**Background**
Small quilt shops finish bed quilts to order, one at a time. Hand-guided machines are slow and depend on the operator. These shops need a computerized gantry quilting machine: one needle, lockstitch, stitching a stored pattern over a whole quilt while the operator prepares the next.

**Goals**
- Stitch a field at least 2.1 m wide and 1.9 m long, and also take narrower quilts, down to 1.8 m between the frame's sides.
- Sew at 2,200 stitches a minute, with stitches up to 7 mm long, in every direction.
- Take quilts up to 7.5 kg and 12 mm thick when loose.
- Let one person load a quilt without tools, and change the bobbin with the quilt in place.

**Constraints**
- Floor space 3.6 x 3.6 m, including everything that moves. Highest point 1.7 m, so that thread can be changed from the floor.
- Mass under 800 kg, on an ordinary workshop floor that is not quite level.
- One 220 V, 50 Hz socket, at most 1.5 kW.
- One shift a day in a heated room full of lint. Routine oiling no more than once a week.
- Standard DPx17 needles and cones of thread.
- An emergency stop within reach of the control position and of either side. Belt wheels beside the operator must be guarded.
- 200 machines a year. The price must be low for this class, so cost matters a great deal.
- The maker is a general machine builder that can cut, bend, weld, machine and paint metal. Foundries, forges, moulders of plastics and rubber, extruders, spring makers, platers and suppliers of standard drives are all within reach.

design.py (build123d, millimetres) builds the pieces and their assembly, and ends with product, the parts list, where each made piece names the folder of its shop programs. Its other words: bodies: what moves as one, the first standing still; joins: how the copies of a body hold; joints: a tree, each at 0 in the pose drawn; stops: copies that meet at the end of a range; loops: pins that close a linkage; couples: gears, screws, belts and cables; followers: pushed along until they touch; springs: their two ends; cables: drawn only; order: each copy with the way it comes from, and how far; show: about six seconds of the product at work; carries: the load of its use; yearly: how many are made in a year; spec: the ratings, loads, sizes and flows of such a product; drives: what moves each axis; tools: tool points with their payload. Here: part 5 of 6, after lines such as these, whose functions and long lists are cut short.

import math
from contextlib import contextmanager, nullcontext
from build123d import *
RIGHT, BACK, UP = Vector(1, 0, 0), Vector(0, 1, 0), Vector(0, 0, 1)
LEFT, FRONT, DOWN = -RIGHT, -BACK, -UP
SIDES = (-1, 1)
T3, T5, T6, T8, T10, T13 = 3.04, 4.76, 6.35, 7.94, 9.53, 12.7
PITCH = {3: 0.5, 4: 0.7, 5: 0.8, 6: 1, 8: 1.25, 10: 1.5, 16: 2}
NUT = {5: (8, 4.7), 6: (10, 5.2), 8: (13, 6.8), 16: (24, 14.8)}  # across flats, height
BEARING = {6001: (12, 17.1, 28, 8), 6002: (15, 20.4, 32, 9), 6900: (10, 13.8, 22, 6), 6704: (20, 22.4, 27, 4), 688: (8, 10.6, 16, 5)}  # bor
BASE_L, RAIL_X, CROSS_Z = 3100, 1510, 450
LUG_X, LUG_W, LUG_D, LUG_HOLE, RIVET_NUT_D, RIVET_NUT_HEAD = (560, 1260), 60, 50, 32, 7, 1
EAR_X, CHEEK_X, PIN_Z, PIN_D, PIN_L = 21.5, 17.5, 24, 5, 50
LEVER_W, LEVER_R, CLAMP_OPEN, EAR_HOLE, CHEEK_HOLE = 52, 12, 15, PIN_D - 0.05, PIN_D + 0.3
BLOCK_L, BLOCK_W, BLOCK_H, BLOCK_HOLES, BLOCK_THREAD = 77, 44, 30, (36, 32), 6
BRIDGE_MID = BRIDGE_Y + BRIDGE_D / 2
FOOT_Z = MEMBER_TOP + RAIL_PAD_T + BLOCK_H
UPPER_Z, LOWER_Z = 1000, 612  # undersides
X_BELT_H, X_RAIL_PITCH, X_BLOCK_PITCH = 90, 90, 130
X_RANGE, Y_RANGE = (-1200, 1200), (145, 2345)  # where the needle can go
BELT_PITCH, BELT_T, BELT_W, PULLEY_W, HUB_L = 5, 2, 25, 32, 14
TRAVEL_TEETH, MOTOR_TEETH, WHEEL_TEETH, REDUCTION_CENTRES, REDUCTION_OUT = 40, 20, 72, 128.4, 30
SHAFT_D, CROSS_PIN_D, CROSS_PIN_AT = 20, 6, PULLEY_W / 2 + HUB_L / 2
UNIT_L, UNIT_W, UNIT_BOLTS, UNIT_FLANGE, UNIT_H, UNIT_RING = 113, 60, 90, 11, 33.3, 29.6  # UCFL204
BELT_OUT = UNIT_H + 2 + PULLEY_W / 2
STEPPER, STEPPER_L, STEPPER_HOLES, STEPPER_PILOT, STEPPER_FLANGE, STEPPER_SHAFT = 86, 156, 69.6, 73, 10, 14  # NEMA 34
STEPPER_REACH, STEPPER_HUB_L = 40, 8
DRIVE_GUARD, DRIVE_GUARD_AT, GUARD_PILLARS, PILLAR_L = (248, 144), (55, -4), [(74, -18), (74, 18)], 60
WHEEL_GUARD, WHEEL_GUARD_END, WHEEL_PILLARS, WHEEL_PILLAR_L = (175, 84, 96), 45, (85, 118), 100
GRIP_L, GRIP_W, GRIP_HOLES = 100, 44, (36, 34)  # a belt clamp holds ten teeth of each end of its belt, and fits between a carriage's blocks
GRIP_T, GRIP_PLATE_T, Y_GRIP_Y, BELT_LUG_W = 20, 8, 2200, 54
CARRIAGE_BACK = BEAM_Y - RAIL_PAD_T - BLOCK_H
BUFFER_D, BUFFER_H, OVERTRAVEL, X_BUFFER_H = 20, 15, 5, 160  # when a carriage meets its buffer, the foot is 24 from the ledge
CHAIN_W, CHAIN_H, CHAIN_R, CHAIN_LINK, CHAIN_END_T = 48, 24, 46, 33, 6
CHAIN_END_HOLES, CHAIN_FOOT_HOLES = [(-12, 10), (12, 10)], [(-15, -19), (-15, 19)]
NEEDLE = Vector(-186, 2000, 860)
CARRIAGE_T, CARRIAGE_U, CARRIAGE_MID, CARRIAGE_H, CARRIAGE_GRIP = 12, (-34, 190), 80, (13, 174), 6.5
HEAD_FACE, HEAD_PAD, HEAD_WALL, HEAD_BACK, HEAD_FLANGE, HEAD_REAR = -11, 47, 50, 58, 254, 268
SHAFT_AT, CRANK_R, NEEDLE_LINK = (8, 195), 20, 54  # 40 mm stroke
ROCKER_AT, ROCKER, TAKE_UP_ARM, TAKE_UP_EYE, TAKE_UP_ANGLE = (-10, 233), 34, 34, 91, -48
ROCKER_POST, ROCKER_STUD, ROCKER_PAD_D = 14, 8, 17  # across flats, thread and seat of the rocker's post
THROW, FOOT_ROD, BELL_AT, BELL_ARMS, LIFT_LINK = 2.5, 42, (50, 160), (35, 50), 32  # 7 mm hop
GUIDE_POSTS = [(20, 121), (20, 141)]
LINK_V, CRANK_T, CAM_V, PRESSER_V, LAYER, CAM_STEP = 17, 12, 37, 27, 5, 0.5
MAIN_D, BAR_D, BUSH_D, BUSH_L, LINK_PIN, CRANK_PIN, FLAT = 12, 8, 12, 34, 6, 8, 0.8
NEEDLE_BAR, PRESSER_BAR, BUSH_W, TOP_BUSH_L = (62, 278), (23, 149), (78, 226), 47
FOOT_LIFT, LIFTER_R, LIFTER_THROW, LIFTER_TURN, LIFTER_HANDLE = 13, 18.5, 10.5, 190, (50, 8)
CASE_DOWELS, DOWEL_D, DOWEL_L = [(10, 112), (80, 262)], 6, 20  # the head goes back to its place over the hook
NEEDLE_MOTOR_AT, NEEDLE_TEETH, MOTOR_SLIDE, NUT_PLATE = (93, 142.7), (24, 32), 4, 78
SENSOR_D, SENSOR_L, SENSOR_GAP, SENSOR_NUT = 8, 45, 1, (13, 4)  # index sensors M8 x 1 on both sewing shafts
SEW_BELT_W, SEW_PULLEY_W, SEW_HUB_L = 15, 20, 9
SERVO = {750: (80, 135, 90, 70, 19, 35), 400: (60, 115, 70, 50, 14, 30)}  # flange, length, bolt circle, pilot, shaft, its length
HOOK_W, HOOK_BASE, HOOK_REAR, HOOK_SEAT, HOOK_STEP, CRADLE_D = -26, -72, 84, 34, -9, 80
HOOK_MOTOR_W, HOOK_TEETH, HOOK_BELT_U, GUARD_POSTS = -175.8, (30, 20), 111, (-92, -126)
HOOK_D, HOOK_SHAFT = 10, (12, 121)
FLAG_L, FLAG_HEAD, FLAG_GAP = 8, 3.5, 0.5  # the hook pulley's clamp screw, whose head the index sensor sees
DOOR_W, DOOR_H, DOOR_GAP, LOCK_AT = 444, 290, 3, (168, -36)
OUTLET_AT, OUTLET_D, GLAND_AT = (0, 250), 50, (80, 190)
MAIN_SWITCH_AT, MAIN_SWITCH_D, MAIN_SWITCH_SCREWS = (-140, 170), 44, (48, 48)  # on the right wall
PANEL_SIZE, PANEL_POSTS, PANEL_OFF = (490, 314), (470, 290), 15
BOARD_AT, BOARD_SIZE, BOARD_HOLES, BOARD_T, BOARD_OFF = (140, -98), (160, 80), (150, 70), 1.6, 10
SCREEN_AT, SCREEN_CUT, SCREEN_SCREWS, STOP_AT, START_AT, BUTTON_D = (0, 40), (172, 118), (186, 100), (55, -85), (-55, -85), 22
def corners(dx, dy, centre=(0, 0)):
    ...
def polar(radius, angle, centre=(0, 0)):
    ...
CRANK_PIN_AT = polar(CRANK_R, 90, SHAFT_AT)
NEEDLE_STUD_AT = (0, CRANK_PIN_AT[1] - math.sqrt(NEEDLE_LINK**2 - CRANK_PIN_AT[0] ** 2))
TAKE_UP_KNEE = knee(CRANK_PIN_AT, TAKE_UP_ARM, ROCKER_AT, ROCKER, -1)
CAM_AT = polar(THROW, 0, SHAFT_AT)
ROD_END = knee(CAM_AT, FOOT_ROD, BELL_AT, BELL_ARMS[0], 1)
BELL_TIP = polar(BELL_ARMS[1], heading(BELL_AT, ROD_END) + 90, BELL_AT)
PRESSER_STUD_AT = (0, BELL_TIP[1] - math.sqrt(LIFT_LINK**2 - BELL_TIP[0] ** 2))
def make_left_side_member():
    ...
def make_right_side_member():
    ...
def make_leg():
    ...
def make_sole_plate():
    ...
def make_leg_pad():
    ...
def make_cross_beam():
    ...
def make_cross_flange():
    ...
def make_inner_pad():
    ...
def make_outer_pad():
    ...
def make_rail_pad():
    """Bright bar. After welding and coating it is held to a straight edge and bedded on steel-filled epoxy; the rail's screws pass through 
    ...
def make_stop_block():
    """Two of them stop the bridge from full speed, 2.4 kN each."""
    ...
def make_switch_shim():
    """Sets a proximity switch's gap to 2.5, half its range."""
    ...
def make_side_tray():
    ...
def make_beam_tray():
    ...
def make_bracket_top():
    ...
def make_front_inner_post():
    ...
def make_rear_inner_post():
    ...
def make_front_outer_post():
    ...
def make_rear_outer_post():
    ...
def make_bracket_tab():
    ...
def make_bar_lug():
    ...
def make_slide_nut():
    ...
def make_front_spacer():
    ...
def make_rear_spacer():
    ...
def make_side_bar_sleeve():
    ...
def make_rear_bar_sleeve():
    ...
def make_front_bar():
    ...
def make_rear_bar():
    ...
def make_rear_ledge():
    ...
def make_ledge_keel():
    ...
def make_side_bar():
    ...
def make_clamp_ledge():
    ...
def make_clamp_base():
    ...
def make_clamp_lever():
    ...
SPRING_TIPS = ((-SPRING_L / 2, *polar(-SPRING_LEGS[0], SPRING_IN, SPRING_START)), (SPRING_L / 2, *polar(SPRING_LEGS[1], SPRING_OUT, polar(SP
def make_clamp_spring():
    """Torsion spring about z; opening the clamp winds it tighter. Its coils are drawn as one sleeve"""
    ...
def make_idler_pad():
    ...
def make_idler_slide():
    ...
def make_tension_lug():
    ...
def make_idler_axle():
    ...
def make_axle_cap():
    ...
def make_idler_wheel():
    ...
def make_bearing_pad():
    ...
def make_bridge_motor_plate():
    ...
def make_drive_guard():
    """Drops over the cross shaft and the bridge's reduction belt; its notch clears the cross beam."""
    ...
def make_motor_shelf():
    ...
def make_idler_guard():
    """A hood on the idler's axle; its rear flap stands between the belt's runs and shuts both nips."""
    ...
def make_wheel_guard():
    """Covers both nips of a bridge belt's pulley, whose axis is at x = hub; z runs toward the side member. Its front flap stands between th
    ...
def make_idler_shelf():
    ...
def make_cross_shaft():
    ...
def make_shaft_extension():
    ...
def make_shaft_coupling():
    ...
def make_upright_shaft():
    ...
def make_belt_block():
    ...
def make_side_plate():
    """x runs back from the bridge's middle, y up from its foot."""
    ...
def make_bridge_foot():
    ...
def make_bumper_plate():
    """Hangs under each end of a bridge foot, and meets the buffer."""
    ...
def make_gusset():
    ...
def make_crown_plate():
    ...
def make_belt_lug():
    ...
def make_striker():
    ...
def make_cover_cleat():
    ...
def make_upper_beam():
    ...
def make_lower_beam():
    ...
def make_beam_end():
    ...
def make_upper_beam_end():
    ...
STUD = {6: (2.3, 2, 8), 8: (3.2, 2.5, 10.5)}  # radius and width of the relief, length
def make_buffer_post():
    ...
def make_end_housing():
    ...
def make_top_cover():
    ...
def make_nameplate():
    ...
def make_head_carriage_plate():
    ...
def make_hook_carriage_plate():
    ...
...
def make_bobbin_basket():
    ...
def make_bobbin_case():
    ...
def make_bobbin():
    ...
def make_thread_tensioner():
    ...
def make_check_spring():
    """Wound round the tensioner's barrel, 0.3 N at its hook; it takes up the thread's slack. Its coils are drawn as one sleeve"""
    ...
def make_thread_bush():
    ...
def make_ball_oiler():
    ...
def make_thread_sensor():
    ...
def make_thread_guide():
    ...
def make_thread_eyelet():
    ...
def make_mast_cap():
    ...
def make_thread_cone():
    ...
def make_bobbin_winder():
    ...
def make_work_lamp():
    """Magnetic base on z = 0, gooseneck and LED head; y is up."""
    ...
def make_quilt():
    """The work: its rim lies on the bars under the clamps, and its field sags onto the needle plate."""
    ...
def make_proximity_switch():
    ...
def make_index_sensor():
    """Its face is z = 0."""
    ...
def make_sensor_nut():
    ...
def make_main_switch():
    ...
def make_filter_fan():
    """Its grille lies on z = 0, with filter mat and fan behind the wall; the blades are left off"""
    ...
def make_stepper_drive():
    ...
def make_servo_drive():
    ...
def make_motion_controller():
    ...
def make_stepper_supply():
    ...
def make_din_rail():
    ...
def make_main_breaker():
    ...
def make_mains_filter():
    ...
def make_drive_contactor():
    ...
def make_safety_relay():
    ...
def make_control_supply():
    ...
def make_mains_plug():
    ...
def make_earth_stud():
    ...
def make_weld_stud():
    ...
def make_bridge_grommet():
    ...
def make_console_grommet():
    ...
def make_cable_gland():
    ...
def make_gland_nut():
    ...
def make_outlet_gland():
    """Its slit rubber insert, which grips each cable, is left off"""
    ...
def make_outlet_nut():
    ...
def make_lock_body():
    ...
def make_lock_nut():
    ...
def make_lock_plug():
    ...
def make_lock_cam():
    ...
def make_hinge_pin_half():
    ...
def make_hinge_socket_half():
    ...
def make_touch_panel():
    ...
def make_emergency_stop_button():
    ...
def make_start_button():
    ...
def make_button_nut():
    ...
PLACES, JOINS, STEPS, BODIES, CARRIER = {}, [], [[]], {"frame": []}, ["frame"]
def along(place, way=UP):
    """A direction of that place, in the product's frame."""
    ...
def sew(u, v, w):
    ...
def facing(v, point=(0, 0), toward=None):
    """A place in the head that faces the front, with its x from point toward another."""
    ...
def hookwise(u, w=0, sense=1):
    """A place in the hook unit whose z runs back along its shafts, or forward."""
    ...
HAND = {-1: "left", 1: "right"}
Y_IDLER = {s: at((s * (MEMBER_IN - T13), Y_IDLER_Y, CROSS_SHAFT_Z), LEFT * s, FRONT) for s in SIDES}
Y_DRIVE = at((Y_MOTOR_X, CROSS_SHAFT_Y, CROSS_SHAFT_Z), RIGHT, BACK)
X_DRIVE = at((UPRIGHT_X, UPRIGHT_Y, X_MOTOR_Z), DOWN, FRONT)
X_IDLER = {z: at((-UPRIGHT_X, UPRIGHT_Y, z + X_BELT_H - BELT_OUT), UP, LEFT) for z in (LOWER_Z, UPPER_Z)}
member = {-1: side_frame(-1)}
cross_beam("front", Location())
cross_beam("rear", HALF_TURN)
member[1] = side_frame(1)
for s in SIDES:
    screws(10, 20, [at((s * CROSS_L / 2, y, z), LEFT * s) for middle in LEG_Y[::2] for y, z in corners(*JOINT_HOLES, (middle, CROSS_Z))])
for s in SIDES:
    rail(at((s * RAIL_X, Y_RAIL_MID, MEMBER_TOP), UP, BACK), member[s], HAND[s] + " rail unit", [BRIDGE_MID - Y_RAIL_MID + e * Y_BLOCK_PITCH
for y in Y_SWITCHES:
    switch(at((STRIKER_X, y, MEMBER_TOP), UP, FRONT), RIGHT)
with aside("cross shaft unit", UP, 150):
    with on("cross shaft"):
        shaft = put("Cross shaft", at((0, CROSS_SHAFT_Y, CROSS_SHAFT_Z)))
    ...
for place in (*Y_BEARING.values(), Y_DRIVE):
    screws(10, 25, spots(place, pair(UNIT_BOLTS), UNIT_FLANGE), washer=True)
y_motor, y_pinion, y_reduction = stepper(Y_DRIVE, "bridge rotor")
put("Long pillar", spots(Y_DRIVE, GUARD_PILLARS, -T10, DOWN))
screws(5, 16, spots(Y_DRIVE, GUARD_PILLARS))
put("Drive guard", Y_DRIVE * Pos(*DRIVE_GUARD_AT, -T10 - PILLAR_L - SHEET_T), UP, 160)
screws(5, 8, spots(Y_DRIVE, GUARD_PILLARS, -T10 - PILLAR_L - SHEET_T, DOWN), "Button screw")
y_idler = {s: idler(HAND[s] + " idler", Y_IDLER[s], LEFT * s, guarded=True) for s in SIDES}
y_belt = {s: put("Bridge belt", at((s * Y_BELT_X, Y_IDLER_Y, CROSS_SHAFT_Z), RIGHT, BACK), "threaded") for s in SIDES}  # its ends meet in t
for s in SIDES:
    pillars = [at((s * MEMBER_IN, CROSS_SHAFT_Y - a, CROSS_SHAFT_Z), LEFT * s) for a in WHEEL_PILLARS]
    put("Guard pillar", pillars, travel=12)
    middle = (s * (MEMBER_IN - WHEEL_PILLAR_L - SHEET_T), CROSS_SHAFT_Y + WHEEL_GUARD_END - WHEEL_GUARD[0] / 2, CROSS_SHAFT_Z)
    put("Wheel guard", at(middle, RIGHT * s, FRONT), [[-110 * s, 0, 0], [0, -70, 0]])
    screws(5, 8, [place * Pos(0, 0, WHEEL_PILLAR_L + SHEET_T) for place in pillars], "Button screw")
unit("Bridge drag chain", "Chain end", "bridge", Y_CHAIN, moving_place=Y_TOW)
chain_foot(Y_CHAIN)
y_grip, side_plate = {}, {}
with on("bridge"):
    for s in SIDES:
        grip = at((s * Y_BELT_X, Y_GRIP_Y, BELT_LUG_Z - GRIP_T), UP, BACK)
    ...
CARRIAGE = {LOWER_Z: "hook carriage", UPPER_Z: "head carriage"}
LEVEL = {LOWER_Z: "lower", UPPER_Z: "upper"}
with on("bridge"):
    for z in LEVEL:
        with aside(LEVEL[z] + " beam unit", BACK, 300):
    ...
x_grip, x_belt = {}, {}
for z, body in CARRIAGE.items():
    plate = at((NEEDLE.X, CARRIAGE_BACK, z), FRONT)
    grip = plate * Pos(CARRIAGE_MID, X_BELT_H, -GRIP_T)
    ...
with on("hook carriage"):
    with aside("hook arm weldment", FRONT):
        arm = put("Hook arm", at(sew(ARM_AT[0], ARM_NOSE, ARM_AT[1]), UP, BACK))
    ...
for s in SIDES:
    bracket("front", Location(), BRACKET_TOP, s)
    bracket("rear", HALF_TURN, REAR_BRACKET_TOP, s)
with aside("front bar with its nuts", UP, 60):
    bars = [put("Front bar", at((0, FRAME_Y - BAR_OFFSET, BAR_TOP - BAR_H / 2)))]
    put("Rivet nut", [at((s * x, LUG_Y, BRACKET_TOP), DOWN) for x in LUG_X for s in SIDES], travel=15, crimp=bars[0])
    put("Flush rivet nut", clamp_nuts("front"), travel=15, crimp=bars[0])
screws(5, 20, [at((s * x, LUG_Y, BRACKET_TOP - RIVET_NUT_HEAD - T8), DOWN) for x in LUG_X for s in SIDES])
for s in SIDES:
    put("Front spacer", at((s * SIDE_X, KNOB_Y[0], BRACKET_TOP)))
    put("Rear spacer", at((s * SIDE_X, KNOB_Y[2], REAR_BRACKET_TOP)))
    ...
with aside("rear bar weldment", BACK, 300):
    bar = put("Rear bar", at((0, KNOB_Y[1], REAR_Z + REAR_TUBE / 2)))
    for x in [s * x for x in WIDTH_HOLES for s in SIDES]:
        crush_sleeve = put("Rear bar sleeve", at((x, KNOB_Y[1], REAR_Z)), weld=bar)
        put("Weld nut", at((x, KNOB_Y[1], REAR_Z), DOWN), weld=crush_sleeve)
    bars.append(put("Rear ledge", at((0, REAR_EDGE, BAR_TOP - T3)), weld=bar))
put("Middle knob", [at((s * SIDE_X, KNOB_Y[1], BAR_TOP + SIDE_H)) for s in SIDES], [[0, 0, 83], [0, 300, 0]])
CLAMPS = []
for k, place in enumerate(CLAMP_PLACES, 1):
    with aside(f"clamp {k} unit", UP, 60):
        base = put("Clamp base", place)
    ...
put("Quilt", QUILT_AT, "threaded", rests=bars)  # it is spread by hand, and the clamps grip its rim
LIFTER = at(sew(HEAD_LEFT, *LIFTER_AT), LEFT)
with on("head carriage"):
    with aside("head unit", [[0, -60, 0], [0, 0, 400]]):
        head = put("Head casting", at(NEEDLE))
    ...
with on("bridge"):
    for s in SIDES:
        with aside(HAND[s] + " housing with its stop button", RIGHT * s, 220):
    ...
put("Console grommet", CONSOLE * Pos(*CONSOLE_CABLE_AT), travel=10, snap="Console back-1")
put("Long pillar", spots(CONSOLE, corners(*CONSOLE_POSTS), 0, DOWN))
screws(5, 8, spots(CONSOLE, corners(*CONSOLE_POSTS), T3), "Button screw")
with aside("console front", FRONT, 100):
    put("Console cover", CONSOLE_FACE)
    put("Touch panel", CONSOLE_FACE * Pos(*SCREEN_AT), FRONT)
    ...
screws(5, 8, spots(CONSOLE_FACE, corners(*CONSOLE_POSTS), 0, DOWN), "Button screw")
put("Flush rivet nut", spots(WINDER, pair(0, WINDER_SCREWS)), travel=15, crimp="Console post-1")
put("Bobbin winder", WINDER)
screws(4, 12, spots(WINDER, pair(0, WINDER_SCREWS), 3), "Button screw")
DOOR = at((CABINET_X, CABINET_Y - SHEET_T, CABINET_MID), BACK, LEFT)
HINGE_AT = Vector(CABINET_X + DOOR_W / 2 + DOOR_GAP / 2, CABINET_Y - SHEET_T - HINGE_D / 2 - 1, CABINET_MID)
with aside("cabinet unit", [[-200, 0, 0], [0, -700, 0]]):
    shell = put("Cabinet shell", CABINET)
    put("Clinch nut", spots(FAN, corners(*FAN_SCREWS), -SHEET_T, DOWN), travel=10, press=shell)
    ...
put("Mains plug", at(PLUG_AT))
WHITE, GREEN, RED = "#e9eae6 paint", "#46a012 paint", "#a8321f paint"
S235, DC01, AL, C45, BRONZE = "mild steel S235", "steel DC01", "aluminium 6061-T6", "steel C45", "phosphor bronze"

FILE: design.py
FREE_CUTTING, CASE_STEEL, STAINLESS = "free-cutting steel 11SMnPb30", "case-hardening steel 16MnCr5", "stainless steel 304"


def made(material, finish, *names, **more):
    return {name: {"folder": name.lower().replace(" ", "_").replace("-", "_"), "material": material, "finish": finish, **more} for name in names}


def bought(name, material, finish, grams=None, threads=(), **more):
    return {"bought": name, "material": material, "finish": finish, **({"grams": grams} if grams else {}), **({"threads": list(threads)} if threads else {}), **more}


def male(d, z0, z1, pitch=None):
    return [{"male": True, "d": d, "pitch": pitch or PITCH[d], "from": [0, 0, z0], "to": [0, 0, z1]}]


def stud_thread(m):
    _, relief, reach = STUD[m]
    return male(m, -relief, -reach)


def female(d, z0, z1, points=((0, 0),), pitch=None):
    return [{"male": False, "d": d, "pitch": pitch or PITCH[d], "from": [x, y, z0], "to": [x, y, z1]} for x, y in points]


def radial(d, z, outside, bore, angles=(0,)):
    return [{"male": False, "d": d, "pitch": PITCH[d], "from": [*polar(outside / 2, a), z], "to": [*polar(bore / 2, a), z]} for a in angles]


STEPPER_NAME = "stepper motor NEMA 34, 86 x 156, 12 N m, 6 A, 70 V"
NEEDLE_MOTOR_NAME = "AC servo motor 80 mm, 750 W, 220 V, 2.39 N m, 3000 rpm, with 17-bit encoder"
HOOK_MOTOR_NAME = "AC servo motor 60 mm, 400 W, 220 V, 1.27 N m, 3000 rpm, with 17-bit encoder"
CHAIN_NAME, HOOK_NAME = "drag chain 18 x 38 with end brackets", "large rotary hook with bobbin basket and needle guard"
UNIT_NAME, HINGE_NAME, LOCK_NAME = "flange ball bearing unit UCFL204", "weld-on hinge 10 x 60", "quarter-turn cam lock 19 mm"
TENSIONER_NAME = "thread tensioner with discs, check spring and knob, stud M4"
SEW_HUB_Z = (SEW_PULLEY_W + SEW_HUB_L) / 2

PIECES = {
    **made(S235, WHITE, "Left side member", "Right side member", "Leg", "Sole plate", "Leg pad", "Cross beam", "Cross flange", "Inner pad", "Outer pad",
           "Ledge keel", "Stop block", "Side tray", "Beam tray", "Bracket top", "Front inner post", "Rear inner post", "Front outer post", "Rear outer post",
           "Bracket tab", "Bar lug", "Side bar", "Clamp ledge", "Idler pad", "Tension lug", "Bearing pad", "Bridge motor plate", "Motor shelf", "Bumper plate",
           "Idler shelf", "Bridge foot", "Gusset", "Crown plate", "Belt lug", "Cover cleat", "Upper beam", "Lower beam", "Beam end", "Upper beam end", "Hook arm", "Arm flange",
           "Hook pad", "Cone tray", "Tray collar", "Thread arm", "Cabinet foot", "Side bar sleeve", "Console post", "Console back", "Lock keeper", "Door stop"),
    **made(S235, WHITE, "Side plate", threads=female(6, 0, T8, [(CARRIAGE_BACK - CARRIAGE_T / 2 - BRIDGE_MID, z + X_BUFFER_H - FOOT_Z) for z in LEVEL])),
    **made(DC01, WHITE, "End housing", "Hook guard", "Drive guard", "Wheel guard", "Idler guard", "Cabinet shell", "Cabinet front", "Cabinet back", "Cabinet lid", "Cabinet door", "Console cover"),
    **made(DC01, GREEN, "Top cover"),
    **made(DC01, "#a9a59b paint", "Head box", "Take-up guard"),
    **made(S235, "#a9a59b paint", "Mast block"),
    **made("aluminium 5052-H32", "#b4c4dc paint", "Nameplate"),
    **made(DC01, "zinc steel", "Switch shim"),
    **made(S235, "zinc steel", "Mounting panel", "Slide nut", "Idler slide", "Striker", "Chain bracket", "Thread mast", "Cone pin", "Sensor lug", "Motor nut plate"),
    **made(S235, "blackened steel", "Balance vane"),
    **made(S235, "steel", "Rail pad"),
    **made(S235, "zinc steel", "Hook motor plate", threads=female(6, 0, T6, [(0, w) for w in GUARD_POSTS])),
    **made(S235, RED, "Face plate"),
    **made(STAINLESS, "stainless steel", "Front bar", "Rear bar", "Rear bar sleeve", "Rear ledge", "Foot arm", "Foot lifter"),
    **made("stainless steel 420", "stainless steel", "Needle plate", "Basket finger"),
    **made(FREE_CUTTING, "zinc steel", "Front spacer", "Rear spacer"),
    **made(FREE_CUTTING, "blackened steel", "Shaft spacer", "Bearing sleeve", "Hook collar", "Axle cap", "Shaft coupling", "Foot eccentric"),
    **made(FREE_CUTTING, "blackened steel", "Buffer post", "Long post", "Short post", threads=stud_thread(6)),
    **made(FREE_CUTTING, "blackened steel", "Rocker post", threads=stud_thread(ROCKER_STUD)),
    **made(C45, "blackened steel", "Idler axle", "Upright shaft", "Main shaft", "Hook shaft", "Needle crank", "Bar bracket"),
    **made(C45, "steel", "Cross shaft", "Shaft extension"),
    **made(CASE_STEEL, "steel", "Needle bar", "Presser bar", "Bar stud"),
    **made(BRONZE, "bronze", "Needle link", "Take-up rocker", "Foot rod", "Lifting link", "Lifting crank", "Bar bush", "Top bush", "Slide guide"),
    **made("brass C360", "brass", "Foot cup"),
    **made(AL, "aluminium", "Idler wheel", "Belt block", "Bracket riser"),
    **made("aluminium 7075-T6", "aluminium", "Take-up lever"),
    **made("felt", "#d9d2bd fabric", "Oil felt", "Oil wick"),
    **made(AL, "#1e1e22 anodised", "Head carriage plate", "Hook carriage plate", "Belt case"),
    **made("cast iron", RED, "Hook casting"),
    **made("cast iron", RED, "Head casting",
           threads=[{"male": False, "d": m, "pitch": PITCH[m], "from": [u, HEAD_PAD, w], "to": [u, HEAD_BACK - 1, w]}
                    for m, points in ((6, GUIDE_POSTS), (ROCKER_STUD, [ROCKER_AT])) for u, w in points]),
    **made("PA6-GF30", "#74c41e plastic", "Clamp base", "Clamp lever"),
    **made("spring steel", "zinc steel", "Clamp spring", "Presser spring"),
    **made("FR4", "green", "Interface board"),
    **{name: {"bought": f"{standard} {name.split()[-1]}"}
       for kind, standard in (("Cap screw", "ISO4762"), ("Button screw", "ISO7380"), ("Hexagon bolt", "ISO4017"), ("Countersunk screw", "ISO10642"),
                              ("Set screw", "ISO4026"), ("Nut", "ISO4032"), ("Washer", "ISO7089"))
       for name in PLACES if name.startswith(kind + " M")},
    **{f"Bearing {size} {which} ring": {"bought": f"BEARING {size}"} for size in (6001, 6900) for which in ("inner", "outer")},
    **{f"Bearing {size} {which} ring": bought("{0}, {1} x {3} x {4}, greased for life".format(name, *BEARING[size]), "bearing steel 100Cr6", "steel")
       for size, name in ((6002, "sealed ball bearing 6002-2RS C3"), (688, "shielded ball bearing 688ZZ C3"), (6704, "shielded ball bearing 6704ZZ")) for which in ("inner", "outer")},
    "Flag screw": bought(f"low-head cap screw DIN 7984 M5x{FLAG_L}, thread lock", "bolt steel 23MnB4", "blackened steel", None, male(5, 0, -FLAG_L)),
    "Sensor nut": {"bought": "ISO4035 M8x1"},
    "Wave washer": {"bought": "DIN137 M6"},
    "Dowel pin": {"bought": f"ISO2338 {DOWEL_D}x{DOWEL_L}"},
    "Beam pin": bought("slotted pin ISO 8752 8x20", "spring steel", "blackened steel"),
    "Gauge washer": bought("thick washer DIN 7349 5.3 x 15 x 2", S235, "zinc steel"),
    "Shim ring": bought("shim ring 8 x 10 x 0.2", "spring steel", "steel"),
    "Clinch nut": {"bought": "CLINCH M4"},
    "Clamp pin": bought(f"hinge pin {PIN_D} x {PIN_L} with a knurled end", STAINLESS, "stainless steel"),
    "Spring arbor": bought("spacer sleeve 13 x 5.3 x 30", "PA6", "black plastic"),
    "Flush rivet nut": bought("knurled blind rivet nut M4, small countersunk head", STAINLESS, "stainless steel", None, female(4, 0, -10)),
    "Cross pin": bought("slotted pin ISO 8752 6x40", "spring steel", "blackened steel"),
    "Link screw": bought("low-head shoulder screw 6 x 5, M4, hardened and ground, thread lock", "alloy steel 42CrMo4", "steel", 3, male(4, 0, -4.5)),
    "Crank pin": bought("low-head shoulder screw 8 x 12, M6, hardened and ground, thread lock", "alloy steel 42CrMo4", "steel", 8, male(6, 0, -10)),
    "Rivet nut": bought("knurled blind rivet nut M5, flat head", STAINLESS, "stainless steel", None, female(5, RIVET_NUT_HEAD, -10)),
    "Levelling foot": bought("levelling foot 80 mm, M16", S235, "zinc steel", 480, male(16, 100, 26)),
    "Base plug": bought("tube plug 100 x 100", "HDPE", "black plastic"),
    "Bracket plug": bought("tube plug 45 x 45", "HDPE", "black plastic"),
    "Side bar plug": bought("tube plug 40 x 30", "HDPE", "black plastic"),
    "Short knob": bought("star knob 40 mm with stud M8 x 70", S235, "black plastic", 45, male(8, 0, -70)),
    "Middle knob": bought("star knob 40 mm with stud M8 x 80", S235, "black plastic", 49, male(8, 0, -80)),
    "Weld nut": bought("hexagon nut M8, stainless, for welding", STAINLESS, "stainless steel", None, female(8, 0, NUT[8][1])),
    "Long knob": bought("star knob 40 mm with stud M8 x 125", S235, "black plastic", 65, male(8, 0, -125)),
    "Lifting eye": bought("eye bolt DIN 580 M8", S235, "zinc steel", 60, male(8, 0, -13)),
    "Buffer": bought("rubber buffer 20 x 15 with stud M6", "rubber NR", "black rubber", 14, male(6, 0, -7)),
    "Long buffer": bought("rubber buffer 40 x 40 with stud M8", "rubber NR", "black rubber", 85, male(8, 0, -12)),
    "Panel pillar": bought("hexagon spacer M5 x 15", FREE_CUTTING, "zinc steel", None, female(5, 0, PANEL_OFF)),
    "Long pillar": bought("hexagon spacer M5 x 60", FREE_CUTTING, "zinc steel", None, female(5, 0, PILLAR_L)),
    "Guard pillar": bought("hexagon spacer M5 x 100, male and female", FREE_CUTTING, "zinc steel", None, male(5, 0, -8) + female(5, WHEEL_PILLAR_L, WHEEL_PILLAR_L - 10)),
    "Board pillar": bought("hexagon spacer M3 x 10, male and female", "brass C360", "brass", None, male(3, 0, -5) + female(3, BOARD_OFF, 2)),
    "Profile rail": bought("profile rail HGR20, 2790 long", "bearing steel 100Cr6", "steel", 6170),
    "Rail block": bought("profile rail block HGH20CA with wipers", "bearing steel 100Cr6", "steel", 300, female(5, BLOCK_H, BLOCK_H - BLOCK_THREAD, corners(*BLOCK_HOLES))),
    "Bearing housing": bought(UNIT_NAME, "cast iron", "#24507a paint", 340),
    "Bearing insert": bought(UNIT_NAME, "bearing steel 100Cr6", "steel", 110, radial(5, UNIT_H - 4.5, UNIT_RING, SHAFT_D, (90,))),
    "Travel pulley": bought("timing pulley HTD 5M, 40 teeth, 25 wide, bore 20", AL, "aluminium"),
    "Reduction pulley": bought("timing pulley HTD 5M, 72 teeth, 25 wide, bore 20, no flanges", AL, "aluminium"),
    "Stepper pulley": bought("timing pulley HTD 5M, 20 teeth, 25 wide, bore 14 with keyway", C45, "blackened steel", None, radial(5, (PULLEY_W + STEPPER_HUB_L) / 2, 26, STEPPER_SHAFT)),
    "Needle motor pulley": bought("timing pulley HTD 5M, 24 teeth, 15 wide, bore 19 with keyway", AL, "aluminium", None, radial(5, SEW_HUB_Z, 31, SERVO[750][4])),
    "Main pulley": bought("timing pulley HTD 5M, 32 teeth, 15 wide, bore 12, no flanges", AL, "aluminium", None, radial(5, SEW_HUB_Z, 24, MAIN_D)),
    "Hook motor pulley": bought("timing pulley HTD 5M, 30 teeth, 15 wide, bore 14 with keyway", AL, "aluminium", None, radial(5, SEW_HUB_Z, 26, SERVO[400][4])),
    "Hook pulley": bought("timing pulley HTD 5M, 20 teeth, 15 wide, bore 10, no flanges", AL, "aluminium", None, radial(5, SEW_HUB_Z, 22, HOOK_D)),
    "Bridge belt": bought("timing belt HTD 5M, 25 wide, 5810 long, polyurethane with steel cords and fabric-faced teeth", "TPU", "#1d7a5c rubber", 560),
    "Carriage belt": bought("timing belt HTD 5M, 25 wide, 6160 long, polyurethane with steel cords", "TPU", "black rubber", 620),
    "Reduction belt": bought("timing belt HTD 500-5M, 25 wide", "rubber CR", "black rubber", 50),
    "Needle belt": bought("timing belt HTD 340-5M, 15 wide", "rubber CR", "black rubber", 20),
    "Hook belt": bought("timing belt HTD 425-5M, 15 wide", "rubber CR", "black rubber", 25),
    "Belt clamp": bought("toothed clamp plate for HTD 5M, 25 wide", AL, "aluminium", None, female(5, 0, -GRIP_PLATE_T - BELT_T, corners(*GRIP_HOLES))),
    "Stepper motor": bought(STEPPER_NAME, S235, "black paint", 4100),
    "Stepper rotor": bought(STEPPER_NAME, C45, "steel", 1200),
    "Needle motor": bought(NEEDLE_MOTOR_NAME, AL, "black paint", 1900),
    "Needle motor rotor": bought(NEEDLE_MOTOR_NAME, C45, "steel", 800),
    "Hook motor": bought(HOOK_MOTOR_NAME, AL, "black paint", 950),
    "Hook motor rotor": bought(HOOK_MOTOR_NAME, C45, "steel", 350),
    "Bridge drag chain": bought(CHAIN_NAME, "PA6-GF30", "black plastic", 750),
    "Carriage drag chain": bought(CHAIN_NAME, "PA6-GF30", "black plastic", 800),
    "Chain end": bought(CHAIN_NAME, S235, "black paint", 55, female(5, 0, -CHAIN_END_T, CHAIN_END_HOLES)),
    "Needle": bought("sewing needle DPx17, size 21", "tool steel O1", "chrome"),
    "Rotary hook": bought(HOOK_NAME, "tool steel O1", "chrome", 70, radial(4, 19, 18, HOOK_D, HOOK_SCREW_ANGLES)),
    "Bobbin basket": bought(HOOK_NAME, "tool steel O1", "chrome", 40),
    "Bobbin case": bought("large bobbin case with latch clip", "stainless steel 420", "chrome", 14),
    "Bobbin": bought("bobbin 26 x 11, wound", AL, "#e0622a plastic", 5),
    "Thread tensioner": bought(TENSIONER_NAME, S235, "black plastic", 25, male(4, 0, -4.5)),
    "Check spring": bought(TENSIONER_NAME, "spring steel", "chrome"),
    "Thread bush": bought("ceramic thread bush 3 x 7, polished, with rounded mouths", "ceramic", "white plastic", 0.2),
    "Ball oiler": bought("press-in ball oiler 6 mm", "brass C360", "brass"),
    "Thread sensor": bought("thread break sensor, wheel type, 24 V NPN, stud M4", S235, "chrome", 12, male(4, 0, -4.5)),
    "Thread guide": bought("thread guide post, stud M4", S235, "blackened steel", 3, male(4, 0, -4.5)),
    "Thread eyelet": bought("ceramic thread eyelet 3 mm", "ceramic", "white plastic", 0.5),
    "Mast cap": bought("rod end cap 12 mm", "PVC", "black plastic"),
    "Thread cone": bought("cone of polyester thread", "PET", "#e0622a plastic", 220, prop=True),
    "Bobbin winder": bought("automatic bobbin winder 24 V 10 W", "ABS", "grey plastic", 320),
    "Work lamp": bought("LED gooseneck sewing lamp 24 V 3 W with magnet base", "ABS", "black plastic", 90),
    "Quilt": bought("quilt, cotton, 1000 g/m2", "fabric", "#9597a8 fabric", 6100, prop=True),
    "Proximity switch": bought("inductive limit and home switch TL-W5MC1, 24 V NPN", "ABS", "#e08a1e plastic", 12),
    "Index sensor": bought("inductive proximity sensor M8 x 1, flush, range 2 mm, 3 kHz, 24 V NPN", STAINLESS, "stainless steel", 15, male(SENSOR_D, 0, SENSOR_L, 1)),
    "Filter fan": bought("filter fan 24 V 4 W, 55 m3/h, with mat and finger guard, for a 124 x 124 cut-out", "ABS V0", "light grey plastic", 350),
    "Main switch": bought("rotary main switch 2-pole 250 V 20 A, lockable", "PA6 V0", "red plastic", 160, female(4, 0, 7.5, corners(*MAIN_SWITCH_SCREWS))),
    "Stepper drive": bought("stepper driver DM860H, 24 to 80 V, 7.2 A", AL, "black paint", 600),
    "Servo drive": bought("servo amplifier 220 V, 4.2 A rated, 13 A peak, pulse input", AL, "dark grey paint", 1100),
    "Motion controller": bought("four-axis quilting motion controller, 24 V", DC01, "grey paint", 550),
    "Stepper supply": bought("power supply 220 V to 70 V 7 A", AL, "aluminium", 1300),
    "DIN rail": bought("top-hat rail 35 x 7.5, 260 long", DC01, "zinc steel"),
    "Main breaker": bought("isolating residual-current circuit breaker 2-pole C10 30 mA, with rail clip", "PA6 V0", "white plastic", 220),
    "Mains filter": bought("mains filter 250 V 10 A, with rail clip", DC01, "zinc steel", 300),
    "Drive contactor": bought("contactor 12 A, coil 24 V, with rail clip", "PA6 V0", "grey plastic", 350),
    "Safety relay": bought("safety relay 24 V, two channels, instant and 0.5 s delayed contacts, with rail clip", "PA6 V0", "yellow plastic", 180),
    "Control supply": bought("power supply 220 V to 24 V 2.5 A, with rail clip", "PC V0", "#2f5f9a plastic", 330),
    "Mains plug": bought("earthed mains plug 250 V 10 A", "PVC", "black plastic", 40),
    "Earth stud": bought("earth stud M5", "brass C360", "brass", None, male(5, 0, -6)),
    "Weld stud": bought("weld-on earth stud M5 with nut", S235, "steel"),
    "Outlet gland": bought("multi-cable gland M50 x 1.5 with strain relief", "PA6", "black plastic", None, male(OUTLET_D, 0, -10, 1.5)),
    "Outlet nut": bought("gland lock nut M50 x 1.5", "PA6", "black plastic", None, female(OUTLET_D, 0, 6, pitch=1.5)),
    "Bridge grommet": bought("grommet for a 40 mm hole", "rubber EPDM", "black rubber"),
    "Console grommet": bought("grommet for a 30 mm hole", "rubber EPDM", "black rubber"),
    "Cable gland": bought("cable gland M16 x 1.5 with strain relief", "PA6", "black plastic", None, male(16, 0, -8, 1.5)),
    "Gland nut": bought("gland lock nut M16 x 1.5", "PA6", "black plastic", None, female(16, 0, 4, pitch=1.5)),
    "Lock body": bought(LOCK_NAME, "zinc", "chrome", None, male(19, 0, 16, 1)),
    "Lock plug": bought(LOCK_NAME, "zinc", "chrome", None, female(4, 18.3, 8.3)),
    "Lock nut": bought("lock nut M19 x 1", S235, "zinc steel", None, female(19, 0, 4, pitch=1)),
    "Lock cam": bought("cranked tongue for a cam lock", S235, "zinc steel"),
    "Hinge pin half": bought(HINGE_NAME, S235, WHITE),
    "Hinge socket half": bought(HINGE_NAME, S235, WHITE),
    "Touch panel": bought("7 inch touch panel computer with USB, 24 V 8 W", "ABS V0", "black plastic", 600, female(4, 0, -7.2, corners(*SCREEN_SCREWS))),
    "Emergency stop button": bought("emergency stop button 22 mm, two normally closed contacts, 24 V", "PA6 V0", "red plastic", 45, male(BUTTON_D, 0, 14, 1)),
    "Start button": bought("start and reset push button 22 mm, 24 V", "PA6 V0", "green plastic", 30, male(BUTTON_D, 0, 14, 1)),
    "Button nut": bought("panel nut M22 x 1", "PA6", "black plastic", None, female(BUTTON_D, 0, 5, pitch=1)),
}


def copies(name, piece):
    return [place * piece for place in PLACES[name]]


if __name__ == "__main__":
    assembly = Compound(children=[
        *copies("Left side member", make_left_side_member()),  # Left side member
        *copies("Leg", make_leg()),  # Leg
        *copies("Sole plate", make_sole_plate()),  # Sole plate
        *copies("Leg pad", make_leg_pad()),  # Leg pad
        *copies("Idler pad", make_idler_pad()),  # Idler pad
        *copies("Tension lug", make_tension_lug()),  # Tension lug
        *copies("Bearing pad", make_bearing_pad()),  # Bearing pad
        *copies("Stop block", make_stop_block()),  # Stop block
        *copies("Levelling foot", make_levelling_foot()),  # Levelling foot
        *copies("Nut M16", make_nut(16)),  # Nut M16
        *copies("Long buffer", make_long_buffer()),  # Long buffer
        *copies("Base plug", make_base_plug()),  # Base plug
        *copies("Cross beam", make_cross_beam()),  # Cross beam
        *copies("Cross flange", make_cross_flange()),  # Cross flange
        *copies("Inner pad", make_inner_pad()),  # Inner pad
        *copies("Outer pad", make_outer_pad()),  # Outer pad
        *copies("Bridge motor plate", make_bridge_motor_plate()),  # Bridge motor plate
        *copies("Right side member", make_right_side_member()),  # Right side member
        *copies("Weld stud", make_weld_stud()),  # Weld stud
        *copies("Side tray", make_side_tray()),  # Side tray
        *copies("Console post", make_console_post()),  # Console post
        *copies("Console back", make_console_back()),  # Console back
        *copies("Cap screw M10x20", make_cap_screw(10, 20)),  # Cap screw M10x20
        *copies("Rail pad", make_rail_pad()),  # Rail pad
        *copies("Profile rail", make_profile_rail()),  # Profile rail
        *copies("Rail block", make_rail_block()),  # Rail block
        *copies("Cap screw M5x25", make_cap_screw(5, 25)),  # Cap screw M5x25
        *copies("Switch shim", make_switch_shim()),  # Switch shim
        *copies("Proximity switch", make_proximity_switch()),  # Proximity switch
        *copies("Cap screw M3x10", make_cap_screw(3, 10)),  # Cap screw M3x10
        *copies("Cross shaft", make_cross_shaft()),  # Cross shaft
        *copies("Reduction pulley", make_reduction_pulley()),  # Reduction pulley
        *copies("Cross pin", make_cross_pin()),  # Cross pin
        *copies("Shaft coupling", make_shaft_coupling()),  # Shaft coupling
        *copies("Shaft extension", make_shaft_extension()),  # Shaft extension
        *copies("Bearing housing", make_bearing_housing()),  # Bearing housing
        *copies("Bearing insert", make_bearing_insert()),  # Bearing insert
        *copies("Set screw M5x5", make_set_screw(5, 5)),  # Set screw M5x5

        *copies("Travel pulley", make_travel_pulley()),  # Travel pulley
        *copies("Washer M10", make_washer(10)),  # Washer M10
        *copies("Cap screw M10x25", make_cap_screw(10, 25)),  # Cap screw M10x25
        *copies("Stepper motor", make_stepper_motor()),  # Stepper motor
        *copies("Stepper rotor", make_stepper_rotor()),  # Stepper rotor
        *copies("Stepper pulley", make_stepper_pulley()),  # Stepper pulley
        *copies("Cap screw M6x30", make_cap_screw(6, 30)),  # Cap screw M6x30
        *copies("Washer M6", make_washer(6)),  # Washer M6
        *copies("Nut M6", make_nut(6)),  # Nut M6
        *copies("Reduction belt", make_reduction_belt()),  # Reduction belt
        *copies("Long pillar", make_long_pillar()),  # Long pillar
        *copies("Cap screw M5x16", make_cap_screw(5, 16)),  # Cap screw M5x16
        *copies("Drive guard", make_drive_guard()),  # Drive guard
        *copies("Button screw M5x8", make_button_screw(5, 8)),  # Button screw M5x8
        *copies("Idler slide", make_idler_slide()),  # Idler slide
        *copies("Idler axle", make_idler_axle()),  # Idler axle
        *copies("Idler wheel", make_idler_wheel()),  # Idler wheel
        *copies("Bearing 6002 inner ring", make_inner_ring(6002)),  # Bearing 6002 inner ring
        *copies("Bearing 6002 outer ring", make_outer_ring(6002)),  # Bearing 6002 outer ring
        *copies("Axle cap", make_axle_cap()),  # Axle cap
        *copies("Idler guard", make_idler_guard()),  # Idler guard
        *copies("Cap screw M10x70", make_cap_screw(10, 70)),  # Cap screw M10x70
        *copies("Washer M8", make_washer(8)),  # Washer M8
        *copies("Cap screw M8x25", make_cap_screw(8, 25)),  # Cap screw M8x25
        *copies("Bridge belt", make_bridge_belt()),  # Bridge belt
        *copies("Guard pillar", make_guard_pillar()),  # Guard pillar
        *copies("Wheel guard", make_wheel_guard()),  # Wheel guard
        *copies("Bridge drag chain", make_bridge_drag_chain()),  # Bridge drag chain
        *copies("Chain end", make_chain_end()),  # Chain end
        *copies("Button screw M5x12", make_button_screw(5, 12)),  # Button screw M5x12
        *copies("Nut M5", make_nut(5)),  # Nut M5
        *copies("Side plate", make_side_plate()),  # Side plate
        *copies("Bridge foot", make_bridge_foot()),  # Bridge foot
        *copies("Gusset", make_gusset()),  # Gusset
        *copies("Bumper plate", make_bumper_plate()),  # Bumper plate
        *copies("Crown plate", make_crown_plate()),  # Crown plate
        *copies("Belt lug", make_belt_lug()),  # Belt lug
        *copies("Cover cleat", make_cover_cleat()),  # Cover cleat
        *copies("Idler shelf", make_idler_shelf()),  # Idler shelf
        *copies("Gauge washer", make_gauge_washer()),  # Gauge washer
        *copies("Cap screw M5x20", make_cap_screw(5, 20)),  # Cap screw M5x20
        *copies("Belt block", make_belt_block()),  # Belt block
        *copies("Belt clamp", make_belt_clamp()),  # Belt clamp
        *copies("Cap screw M5x40", make_cap_screw(5, 40)),  # Cap screw M5x40
        *copies("Motor shelf", make_motor_shelf()),  # Motor shelf
        *copies("Cap screw M5x18", make_cap_screw(5, 18)),  # Cap screw M5x18
        *copies("Striker", make_striker()),  # Striker
        *copies("Lower beam", make_lower_beam()),  # Lower beam
        *copies("Beam end", make_beam_end()),  # Beam end
        *copies("Beam tray", make_beam_tray()),  # Beam tray
        *copies("Beam pin", make_beam_pin()),  # Beam pin
        *copies("Buffer post", make_buffer_post()),  # Buffer post
        *copies("Buffer", make_buffer()),  # Buffer
        *copies("Bridge grommet", make_bridge_grommet()),  # Bridge grommet
        *copies("Upper beam", make_upper_beam()),  # Upper beam
        *copies("Upper beam end", make_upper_beam_end()),  # Upper beam end
        *copies("Upright shaft", make_upright_shaft()),  # Upright shaft
        *copies("Cap screw M10x65", make_cap_screw(10, 65)),  # Cap screw M10x65
        *copies("Carriage drag chain", make_carriage_drag_chain()),  # Carriage drag chain
        *copies("Carriage belt", make_carriage_belt()),  # Carriage belt
        *copies("Hook carriage plate", make_hook_carriage_plate()),  # Hook carriage plate
        *copies("Cap screw M5x12", make_cap_screw(5, 12)),  # Cap screw M5x12
        *copies("Cap screw M5x35", make_cap_screw(5, 35)),  # Cap screw M5x35
        *copies("Chain bracket", make_chain_bracket()),  # Chain bracket
        *copies("Head carriage plate", make_head_carriage_plate()),  # Head carriage plate
        *copies("Dowel pin", make_dowel_pin()),  # Dowel pin
        *copies("Bracket riser", make_bracket_riser()),  # Bracket riser
        *copies("Cap screw M5x55", make_cap_screw(5, 55)),  # Cap screw M5x55
        *copies("Hook arm", make_hook_arm()),  # Hook arm
        *copies("Arm flange", make_arm_flange()),  # Arm flange
        *copies("Hook pad", make_hook_pad()),  # Hook pad
        *copies("Cap screw M8x20", make_cap_screw(8, 20)),  # Cap screw M8x20
        *copies("Hook casting", make_hook_casting()),  # Hook casting
        *copies("Oil felt", make_oil_felt()),  # Oil felt
        *copies("Oil wick", make_oil_wick()),  # Oil wick
        *copies("Hook shaft", make_hook_shaft()),  # Hook shaft
        *copies("Bearing 6900 outer ring", make_outer_ring(6900)),  # Bearing 6900 outer ring
        *copies("Bearing 6900 inner ring", make_inner_ring(6900)),  # Bearing 6900 inner ring
        *copies("Bearing sleeve", make_bearing_sleeve()),  # Bearing sleeve
        *copies("Hook motor plate", make_hook_motor_plate()),  # Hook motor plate
        *copies("Sensor lug", make_sensor_lug()),  # Sensor lug
        *copies("Hook motor", make_hook_motor()),  # Hook motor
        *copies("Hook motor rotor", make_hook_motor_rotor()),  # Hook motor rotor
        *copies("Hook motor pulley", make_hook_motor_pulley()),  # Hook motor pulley
        *copies("Hook collar", make_hook_collar()),  # Hook collar
        *copies("Hook pulley", make_hook_pulley()),  # Hook pulley
        *copies("Flag screw", make_flag_screw()),  # Flag screw
        *copies("Hook belt", make_hook_belt()),  # Hook belt
        *copies("Index sensor", make_index_sensor()),  # Index sensor
        *copies("Sensor nut", make_sensor_nut()),  # Sensor nut
        *copies("Long post", make_long_post()),  # Long post
        *copies("Hook guard", make_hook_guard()),  # Hook guard
        *copies("Button screw M4x8", make_button_screw(4, 8)),  # Button screw M4x8
        *copies("Bobbin basket", make_bobbin_basket()),  # Bobbin basket
        *copies("Rotary hook", make_rotary_hook()),  # Rotary hook
        *copies("Set screw M4x4", make_set_screw(4, 4)),  # Set screw M4x4
        *copies("Basket finger", make_basket_finger()),  # Basket finger
        *copies("Button screw M3x8", make_button_screw(3, 8)),  # Button screw M3x8
        *copies("Needle plate", make_needle_plate()),  # Needle plate
        *copies("Countersunk screw M3x8", make_countersunk_screw(3, 8)),  # Countersunk screw M3x8
        *copies("Bobbin case", make_bobbin_case()),  # Bobbin case
        *copies("Bobbin", make_bobbin()),  # Bobbin
        *copies("Cap screw M6x20", make_cap_screw(6, 20)),  # Cap screw M6x20
        *copies("Bracket top", make_bracket_top()),  # Bracket top
        *copies("Front inner post", make_front_inner_post()),  # Front inner post
        *copies("Front outer post", make_front_outer_post()),  # Front outer post
        *copies("Bracket tab", make_bracket_tab()),  # Bracket tab
        *copies("Bar lug", make_bar_lug()),  # Bar lug
        *copies("Slide nut", make_slide_nut()),  # Slide nut
        *copies("Bracket plug", make_bracket_plug()),  # Bracket plug
        *copies("Hexagon bolt M8x16", make_hexagon_bolt(8, 16)),  # Hexagon bolt M8x16
        *copies("Rear inner post", make_rear_inner_post()),  # Rear inner post
        *copies("Rear outer post", make_rear_outer_post()),  # Rear outer post
        *copies("Front bar", make_front_bar()),  # Front bar
        *copies("Rivet nut", make_rivet_nut()),  # Rivet nut
        *copies("Flush rivet nut", make_flush_rivet_nut()),  # Flush rivet nut
        *copies("Front spacer", make_front_spacer()),  # Front spacer
        *copies("Rear spacer", make_rear_spacer()),  # Rear spacer
        *copies("Side bar", make_side_bar()),  # Side bar
        *copies("Side bar sleeve", make_side_bar_sleeve()),  # Side bar sleeve
        *copies("Clamp ledge", make_clamp_ledge()),  # Clamp ledge
        *copies("Clinch nut", make_clinch_nut()),  # Clinch nut
        *copies("Ledge keel", make_ledge_keel()),  # Ledge keel
        *copies("Side bar plug", make_side_bar_plug()),  # Side bar plug
        *copies("Short knob", make_short_knob()),  # Short knob
        *copies("Long knob", make_long_knob()),  # Long knob
        *copies("Rear bar", make_rear_bar()),  # Rear bar
        *copies("Rear bar sleeve", make_rear_bar_sleeve()),  # Rear bar sleeve
        *copies("Rear ledge", make_rear_ledge()),  # Rear ledge
        *copies("Weld nut", make_nut(8)),  # Weld nut
        *copies("Middle knob", make_middle_knob()),  # Middle knob
        *copies("Clamp base", make_clamp_base()),  # Clamp base
        *copies("Clamp spring", make_clamp_spring()),  # Clamp spring
        *copies("Spring arbor", make_spring_arbor()),  # Spring arbor
        *copies("Clamp lever", make_clamp_lever()),  # Clamp lever
        *copies("Clamp pin", make_clamp_pin()),  # Clamp pin
        *copies("Button screw M4x12", make_button_screw(4, 12)),  # Button screw M4x12
        *copies("Button screw M4x6", make_button_screw(4, 6)),  # Button screw M4x6
        *copies("Quilt", make_quilt()),  # Quilt
        *copies("Head casting", make_head_casting()),  # Head casting
        *copies("Bar bush", make_bar_bush()),  # Bar bush
        *copies("Ball oiler", make_ball_oiler()),  # Ball oiler
        *copies("Lifting crank", make_lifting_crank()),  # Lifting crank
        *copies("Link screw", make_link_screw()),  # Link screw
        *copies("Main shaft", make_main_shaft()),  # Main shaft
        *copies("Bearing 6001 inner ring", make_inner_ring(6001)),  # Bearing 6001 inner ring
        *copies("Bearing 6001 outer ring", make_outer_ring(6001)),  # Bearing 6001 outer ring
        *copies("Shaft spacer", make_shaft_spacer()),  # Shaft spacer
        *copies("Foot eccentric", make_foot_eccentric()),  # Foot eccentric
        *copies("Foot rod", make_foot_rod()),  # Foot rod
        *copies("Bearing 6704 outer ring", make_outer_ring(6704)),  # Bearing 6704 outer ring
        *copies("Bearing 6704 inner ring", make_inner_ring(6704)),  # Bearing 6704 inner ring
        *copies("Needle crank", make_needle_crank()),  # Needle crank
        *copies("Set screw M5x8", make_set_screw(5, 8)),  # Set screw M5x8
        *copies("Bar stud", make_bar_stud()),  # Bar stud
        *copies("Lifting link", make_lifting_link()),  # Lifting link
        *copies("Bar bracket", make_bar_bracket()),  # Bar bracket
        *copies("Foot arm", make_foot_arm()),  # Foot arm
        *copies("Foot cup", make_foot_cup()),  # Foot cup
        *copies("Presser bar", make_presser_bar()),  # Presser bar
        *copies("Washer M4", make_washer(4)),  # Washer M4
        *copies("Button screw M4x10", make_button_screw(4, 10)),  # Button screw M4x10
        *copies("Presser spring", make_presser_spring()),  # Presser spring
        *copies("Foot lifter", make_foot_lifter()),  # Foot lifter
        *copies("Wave washer", make_wave_washer()),  # Wave washer
        *copies("Cap screw M4x6", make_cap_screw(4, 6)),  # Cap screw M4x6
        *copies("Rocker post", make_rocker_post()),  # Rocker post
        *copies("Short post", make_short_post()),  # Short post
        *copies("Slide guide", make_slide_guide()),  # Slide guide
        *copies("Shim ring", make_shim_ring()),  # Shim ring
        *copies("Take-up lever", make_take_up_lever()),  # Take-up lever
        *copies("Bearing 688 outer ring", make_outer_ring(688)),  # Bearing 688 outer ring
        *copies("Bearing 688 inner ring", make_inner_ring(688)),  # Bearing 688 inner ring
        *copies("Thread bush", make_thread_bush()),  # Thread bush
        *copies("Take-up rocker", make_take_up_rocker()),  # Take-up rocker
        *copies("Needle link", make_needle_link()),  # Needle link
        *copies("Crank pin", make_crank_pin()),  # Crank pin
        *copies("Top bush", make_top_bush()),  # Top bush
        *copies("Needle bar", make_needle_bar()),  # Needle bar
        *copies("Needle", make_needle()),  # Needle
        *copies("Set screw M3x3", make_set_screw(3, 3)),  # Set screw M3x3
        *copies("Belt case", make_belt_case()),  # Belt case
        *copies("Needle motor", make_needle_motor()),  # Needle motor
        *copies("Needle motor rotor", make_needle_motor_rotor()),  # Needle motor rotor
        *copies("Needle motor pulley", make_needle_motor_pulley()),  # Needle motor pulley
        *copies("Motor nut plate", make_motor_nut_plate()),  # Motor nut plate
        *copies("Balance vane", make_balance_vane()),  # Balance vane
        *copies("Main pulley", make_main_pulley()),  # Main pulley
        *copies("Needle belt", make_needle_belt()),  # Needle belt
        *copies("Face plate", make_face_plate()),  # Face plate
        *copies("Thread guide", make_thread_guide()),  # Thread guide
        *copies("Thread tensioner", make_thread_tensioner()),  # Thread tensioner
        *copies("Check spring", make_check_spring()),  # Check spring
        *copies("Thread sensor", make_thread_sensor()),  # Thread sensor
        *copies("Cap screw M6x60", make_cap_screw(6, 60)),  # Cap screw M6x60
        *copies("Head box", make_head_box()),  # Head box
        *copies("Mast block", make_mast_block()),  # Mast block
        *copies("Thread mast", make_thread_mast()),  # Thread mast
        *copies("Take-up guard", make_take_up_guard()),  # Take-up guard
        *copies("Cone tray", make_cone_tray()),  # Cone tray
        *copies("Tray collar", make_tray_collar()),  # Tray collar
        *copies("Cone pin", make_cone_pin()),  # Cone pin
        *copies("Thread arm", make_thread_arm()),  # Thread arm
        *copies("Thread eyelet", make_thread_eyelet()),  # Thread eyelet
        *copies("Mast cap", make_mast_cap()),  # Mast cap
        *copies("Thread cone", make_thread_cone()),  # Thread cone
        *copies("Work lamp", make_work_lamp()),  # Work lamp
        *copies("End housing", make_end_housing()),  # End housing
        *copies("Emergency stop button", make_emergency_stop_button()),  # Emergency stop button
        *copies("Button nut", make_button_nut()),  # Button nut
        *copies("Lifting eye", make_lifting_eye()),  # Lifting eye
        *copies("Top cover", make_top_cover()),  # Top cover
        *copies("Nameplate", make_nameplate()),  # Nameplate
        *copies("Console grommet", make_console_grommet()),  # Console grommet
        *copies("Console cover", make_console_cover()),  # Console cover
        *copies("Touch panel", make_touch_panel()),  # Touch panel
        *copies("Start button", make_start_button()),  # Start button
        *copies("Bobbin winder", make_bobbin_winder()),  # Bobbin winder
        *copies("Cabinet shell", make_cabinet_shell()),  # Cabinet shell
        *copies("Cabinet front", make_cabinet_front()),  # Cabinet front
        *copies("Lock keeper", make_lock_keeper()),  # Lock keeper
        *copies("Door stop", make_door_stop()),  # Door stop
        *copies("Cabinet lid", make_cabinet_lid()),  # Cabinet lid
        *copies("Cabinet foot", make_cabinet_foot()),  # Cabinet foot
        *copies("Cabinet door", make_cabinet_door()),  # Cabinet door
        *copies("Hinge pin half", make_hinge_pin_half()),  # Hinge pin half
        *copies("Hinge socket half", make_hinge_socket_half()),  # Hinge socket half
        *copies("Lock body", make_lock_body()),  # Lock body
        *copies("Lock plug", make_lock_plug()),  # Lock plug
        *copies("Lock nut", make_lock_nut()),  # Lock nut
        *copies("Lock cam", make_lock_cam()),  # Lock cam
        *copies("Outlet gland", make_outlet_gland()),  # Outlet gland
        *copies("Outlet nut", make_outlet_nut()),  # Outlet nut
        *copies("Cable gland", make_cable_gland()),  # Cable gland
        *copies("Gland nut", make_gland_nut()),  # Gland nut
        *copies("Main switch", make_main_switch()),  # Main switch
        *copies("Filter fan", make_filter_fan()),  # Filter fan
        *copies("Mounting panel", make_mounting_panel()),  # Mounting panel
        *copies("Panel pillar", make_panel_pillar()),  # Panel pillar
        *copies("Stepper drive", make_stepper_drive()),  # Stepper drive
        *copies("Servo drive", make_servo_drive()),  # Servo drive
        *copies("Motion controller", make_motion_controller()),  # Motion controller
        *copies("Stepper supply", make_stepper_supply()),  # Stepper supply
        *copies("DIN rail", make_din_rail()),  # DIN rail
        *copies("Main breaker", make_main_breaker()),  # Main breaker
        *copies("Mains filter", make_mains_filter()),  # Mains filter
        *copies("Drive contactor", make_drive_contactor()),  # Drive contactor
        *copies("Safety relay", make_safety_relay()),  # Safety relay
        *copies("Control supply", make_control_supply()),  # Control supply
        *copies("Earth stud", make_earth_stud()),  # Earth stud
        *copies("Board pillar", make_board_pillar()),  # Board pillar
        *copies("Interface board", make_interface_board()),  # Interface board
        *copies("Cabinet back", make_cabinet_back()),  # Cabinet back
        *copies("Mains plug", make_mains_plug()),  # Mains plug
    ])


def hinge(name, parent, point, axis, **more):
    return {"name": name, "type": "hinge", "on": parent, "moves": name, "at": point, "axis": axis, **more}


def slide(name, parent, point, axis, low, high):
    return {"name": name, "type": "slide", "on": parent, "moves": name, "at": point, "axis": axis, "range": [low, high]}


def pin_in_head(point):
    return sew(point[0], LINK_V - LAYER, point[1])


def foot_pin(point):
    return sew(point[0], CAM_V + LAYER, point[1])


def belted(follows, drive, between, band, **more):
    return {"follows": follows, "drive": drive, "between": between, "belt": band, **more}


def stitched(count, stitch=7, radius=70, centre=(-700, -1250)):
    """The axes after so many stitches of a round seam."""
    x, y = polar(radius, 180 + math.degrees(count * stitch / radius), centre)
    return {"bridge": round(y, 1), "head carriage": round(x, 1), "main shaft": 360 * count, "hook shaft": 720 * count}


FEED = TRAVEL_TEETH * BELT_PITCH / 360  # mm of belt for each degree of its pulley
X_TRAVEL = [x - NEEDLE.X for x in X_RANGE]
TRAVEL_GEARING = WHEEL_TEETH / MOTOR_TEETH * 2000 * math.pi / (TRAVEL_TEETH * BELT_PITCH)  # newtons at a belt for each N m of its motor

product = {
    "name": "Computerized single-needle gantry quilting machine",
    "yearly": 200,
    "pieces": PIECES,
    "bodies": BODIES,
    "joins": JOINS,
    "joints": [
        slide("bridge", "frame", (RAIL_X, BRIDGE_MID, FOOT_Z - BLOCK_H / 2), BACK, *[y - NEEDLE.Y for y in Y_RANGE]),
        *[slide(CARRIAGE[z], "bridge", (X_CHAIN_END, CARRIAGE_BACK + BLOCK_H / 2, z + X_BELT_H), RIGHT, *X_TRAVEL) for z in (UPPER_Z, LOWER_Z)],
        hinge("cross shaft", "frame", Y_DRIVE.position, RIGHT),
        hinge("bridge rotor", "frame", (Y_DRIVE * Pos(REDUCTION_CENTRES, 0, 0)).position, RIGHT),
        *[hinge(HAND[s] + " idler", "frame", (Y_IDLER[s] * Pos(0, 0, BELT_OUT)).position, RIGHT) for s in SIDES],
        hinge("upright shaft", "bridge", X_DRIVE.position, UP),
        hinge("carriage rotor", "bridge", (X_DRIVE * Pos(REDUCTION_CENTRES, 0, 0)).position, UP),
        *[hinge(LEVEL[z] + " idler", "bridge", (X_IDLER[z] * Pos(0, 0, BELT_OUT)).position, UP) for z in LEVEL],
        hinge("main shaft", "head carriage", foot_pin(SHAFT_AT), BACK),
        hinge("needle rotor", "head carriage", facing(HEAD_REAR, NEEDLE_MOTOR_AT).position, BACK),
        hinge("needle link", "main shaft", pin_in_head(CRANK_PIN_AT), BACK),
        slide("needle bar", "head carriage", sew(0, 0, NEEDLE_STUD_AT[1]), UP, -40.5, 0.5),
        hinge("take-up lever", "main shaft", pin_in_head(CRANK_PIN_AT), BACK),
        hinge("take-up rocker", "head carriage", pin_in_head(ROCKER_AT), BACK),
        hinge("foot rod", "main shaft", foot_pin(CAM_AT), BACK),
        hinge("lifting crank", "head carriage", foot_pin(BELL_AT), BACK),
        hinge("lifting link", "lifting crank", foot_pin(BELL_TIP), BACK),
        slide("lifting stud", "head carriage", sew(0, PRESSER_V, PRESSER_STUD_AT[1]), UP, -7.2, 0.1),
        slide("presser bar", "head carriage", sew(0, PRESSER_V, BUSH_W[0] + BUSH_L / 2), UP, -7.2, FOOT_LIFT),
        hinge("foot lifter", "head carriage", LIFTER.position, LEFT, range=[0, LIFTER_TURN], holds_by=[lifter_washer, lifter]),
        hinge("hook shaft", "hook carriage", hookwise(HOOK_SEAT, HOOK_W).position, FRONT),
        hinge("hook rotor", "hook carriage", hookwise(HOOK_REAR, HOOK_MOTOR_W).position, FRONT),
        *[hinge(f"clamp lever {k}", "frame", (place * Pos(0, 0, PIN_Z)).position, along(place, RIGHT), range=[0, CLAMP_OPEN]) for k, place, *_ in CLAMPS],
        hinge("door", "frame", HINGE_AT, UP, range=[0, 120], after={"lock": 90}),  # opened, it has no stop of its own, and meets the base's leg a little further
        hinge("lock", "door", (DOOR * Pos(*LOCK_AT)).position, BACK, range=[0, 90], holds_by=["Lock cam-1", "Lock keeper-1"]),
    ],
    "stops": [
        *[{"joint": f"clamp lever {k}", "at": CLAMP_OPEN, "between": [lever, base]} for k, _, base, _, lever in CLAMPS],
        *[{"joint": "foot lifter", "at": angle, "between": [lifter, lifter_stop]} for angle in (0, LIFTER_TURN)],
        {"joint": "door", "at": 0, "between": [door, door_stops[0]]},
    ],
    "followers": [{"joint": "presser bar", "between": [bar_bracket, lifting_stud, lifter], "toward": -1}],
    "loops": [
        {"between": ["needle link", "needle bar"], "at": pin_in_head(NEEDLE_STUD_AT), "axis": BACK},
        {"between": ["take-up lever", "take-up rocker"], "at": pin_in_head(TAKE_UP_KNEE), "axis": BACK},
        {"between": ["foot rod", "lifting crank"], "at": foot_pin(ROD_END), "axis": BACK},
        {"between": ["lifting link", "lifting stud"], "at": foot_pin(PRESSER_STUD_AT), "axis": BACK},
    ],
    # Where a couple names a belt clamp, the clamp is no wheel: it ties the slide to the belt, 200 mm a turn
    "couples": [
        belted("cross shaft", "bridge", [y_pulley[1], y_grip[1]], y_belt[1], ratio=-1 / FEED),  # the left belt pulls the bridge likewise
        belted("bridge rotor", "cross shaft", [y_pinion, y_wheel], y_reduction),
        *[belted(HAND[s] + " idler", "cross shaft", [y_idler[s], y_pulley[s]], y_belt[s]) for s in SIDES],
        belted("upright shaft", "head carriage", [x_pulley[UPPER_Z], x_grip[UPPER_Z]], x_belt[UPPER_Z], ratio=1 / FEED),
        belted("hook carriage", "upright shaft", [x_grip[LOWER_Z], x_pulley[LOWER_Z]], x_belt[LOWER_Z], ratio=FEED),
        belted("carriage rotor", "upright shaft", [x_pinion, x_wheel], x_reduction),
        *[belted(LEVEL[z] + " idler", "upright shaft", [x_idler[z], x_pulley[z]], x_belt[z]) for z in LEVEL],
        belted("needle rotor", "main shaft", [needle_pinion, main_wheel], needle_belt),
        belted("hook rotor", "hook shaft", [hook_pinion, hook_wheel], hook_belt),
    ],
    "springs": [
        *[{"copy": spring, "from": ["frame", (place * Pos(SPRING_TIPS[0])).position], "to": [f"clamp lever {k}", (place * Pos(SPRING_TIPS[1])).position]}
          for k, place, _, spring, _ in CLAMPS],
        {"copy": presser_spring, "from": ["head carriage", sew(0, PRESSER_V, BUSH_W[0])], "to": ["presser bar", sew(0, PRESSER_V, PRESSER_BAR[0])]},
    ],

    # At 70 V the steppers give 4.5 N m at 430 rpm and 9 N m near standstill.
    # The controller keeps the 326 kg bridge to 1 m/s2, 435 N with its drag, and slows the needle with it in curves under 70 radius.
    # After each switch-on or stop, and before X and Y move, the controller turns the main shaft and then the hook to its index sensor, and on to the encoder's mark.
    "drives": [
        {"joint": "bridge", "by": y_motor, "rated": round(4.5 * TRAVEL_GEARING), "peak": round(9 * TRAVEL_GEARING), "speed": 400},
        {"joint": "head carriage", "by": x_motor, "rated": round(4.5 * TRAVEL_GEARING), "peak": round(9 * TRAVEL_GEARING), "speed": 400},
        {"joint": "main shaft", "by": needle_motor, "rated": 3.1, "peak": 9.3, "speed": 2200 * 6},
        {"joint": "hook shaft", "by": hook_motor, "rated": 0.83, "peak": 2.5, "speed": 4400 * 6},
    ],
    "tools": [{"on": "Foot cup-1", "at": sew(0, 0, PRESSER_BAR[0] - T5 - CUP_H), "payload_kg": 0.3}],
    "carries": [{"on": bars, "newtons": 75}],  # the heaviest quilt
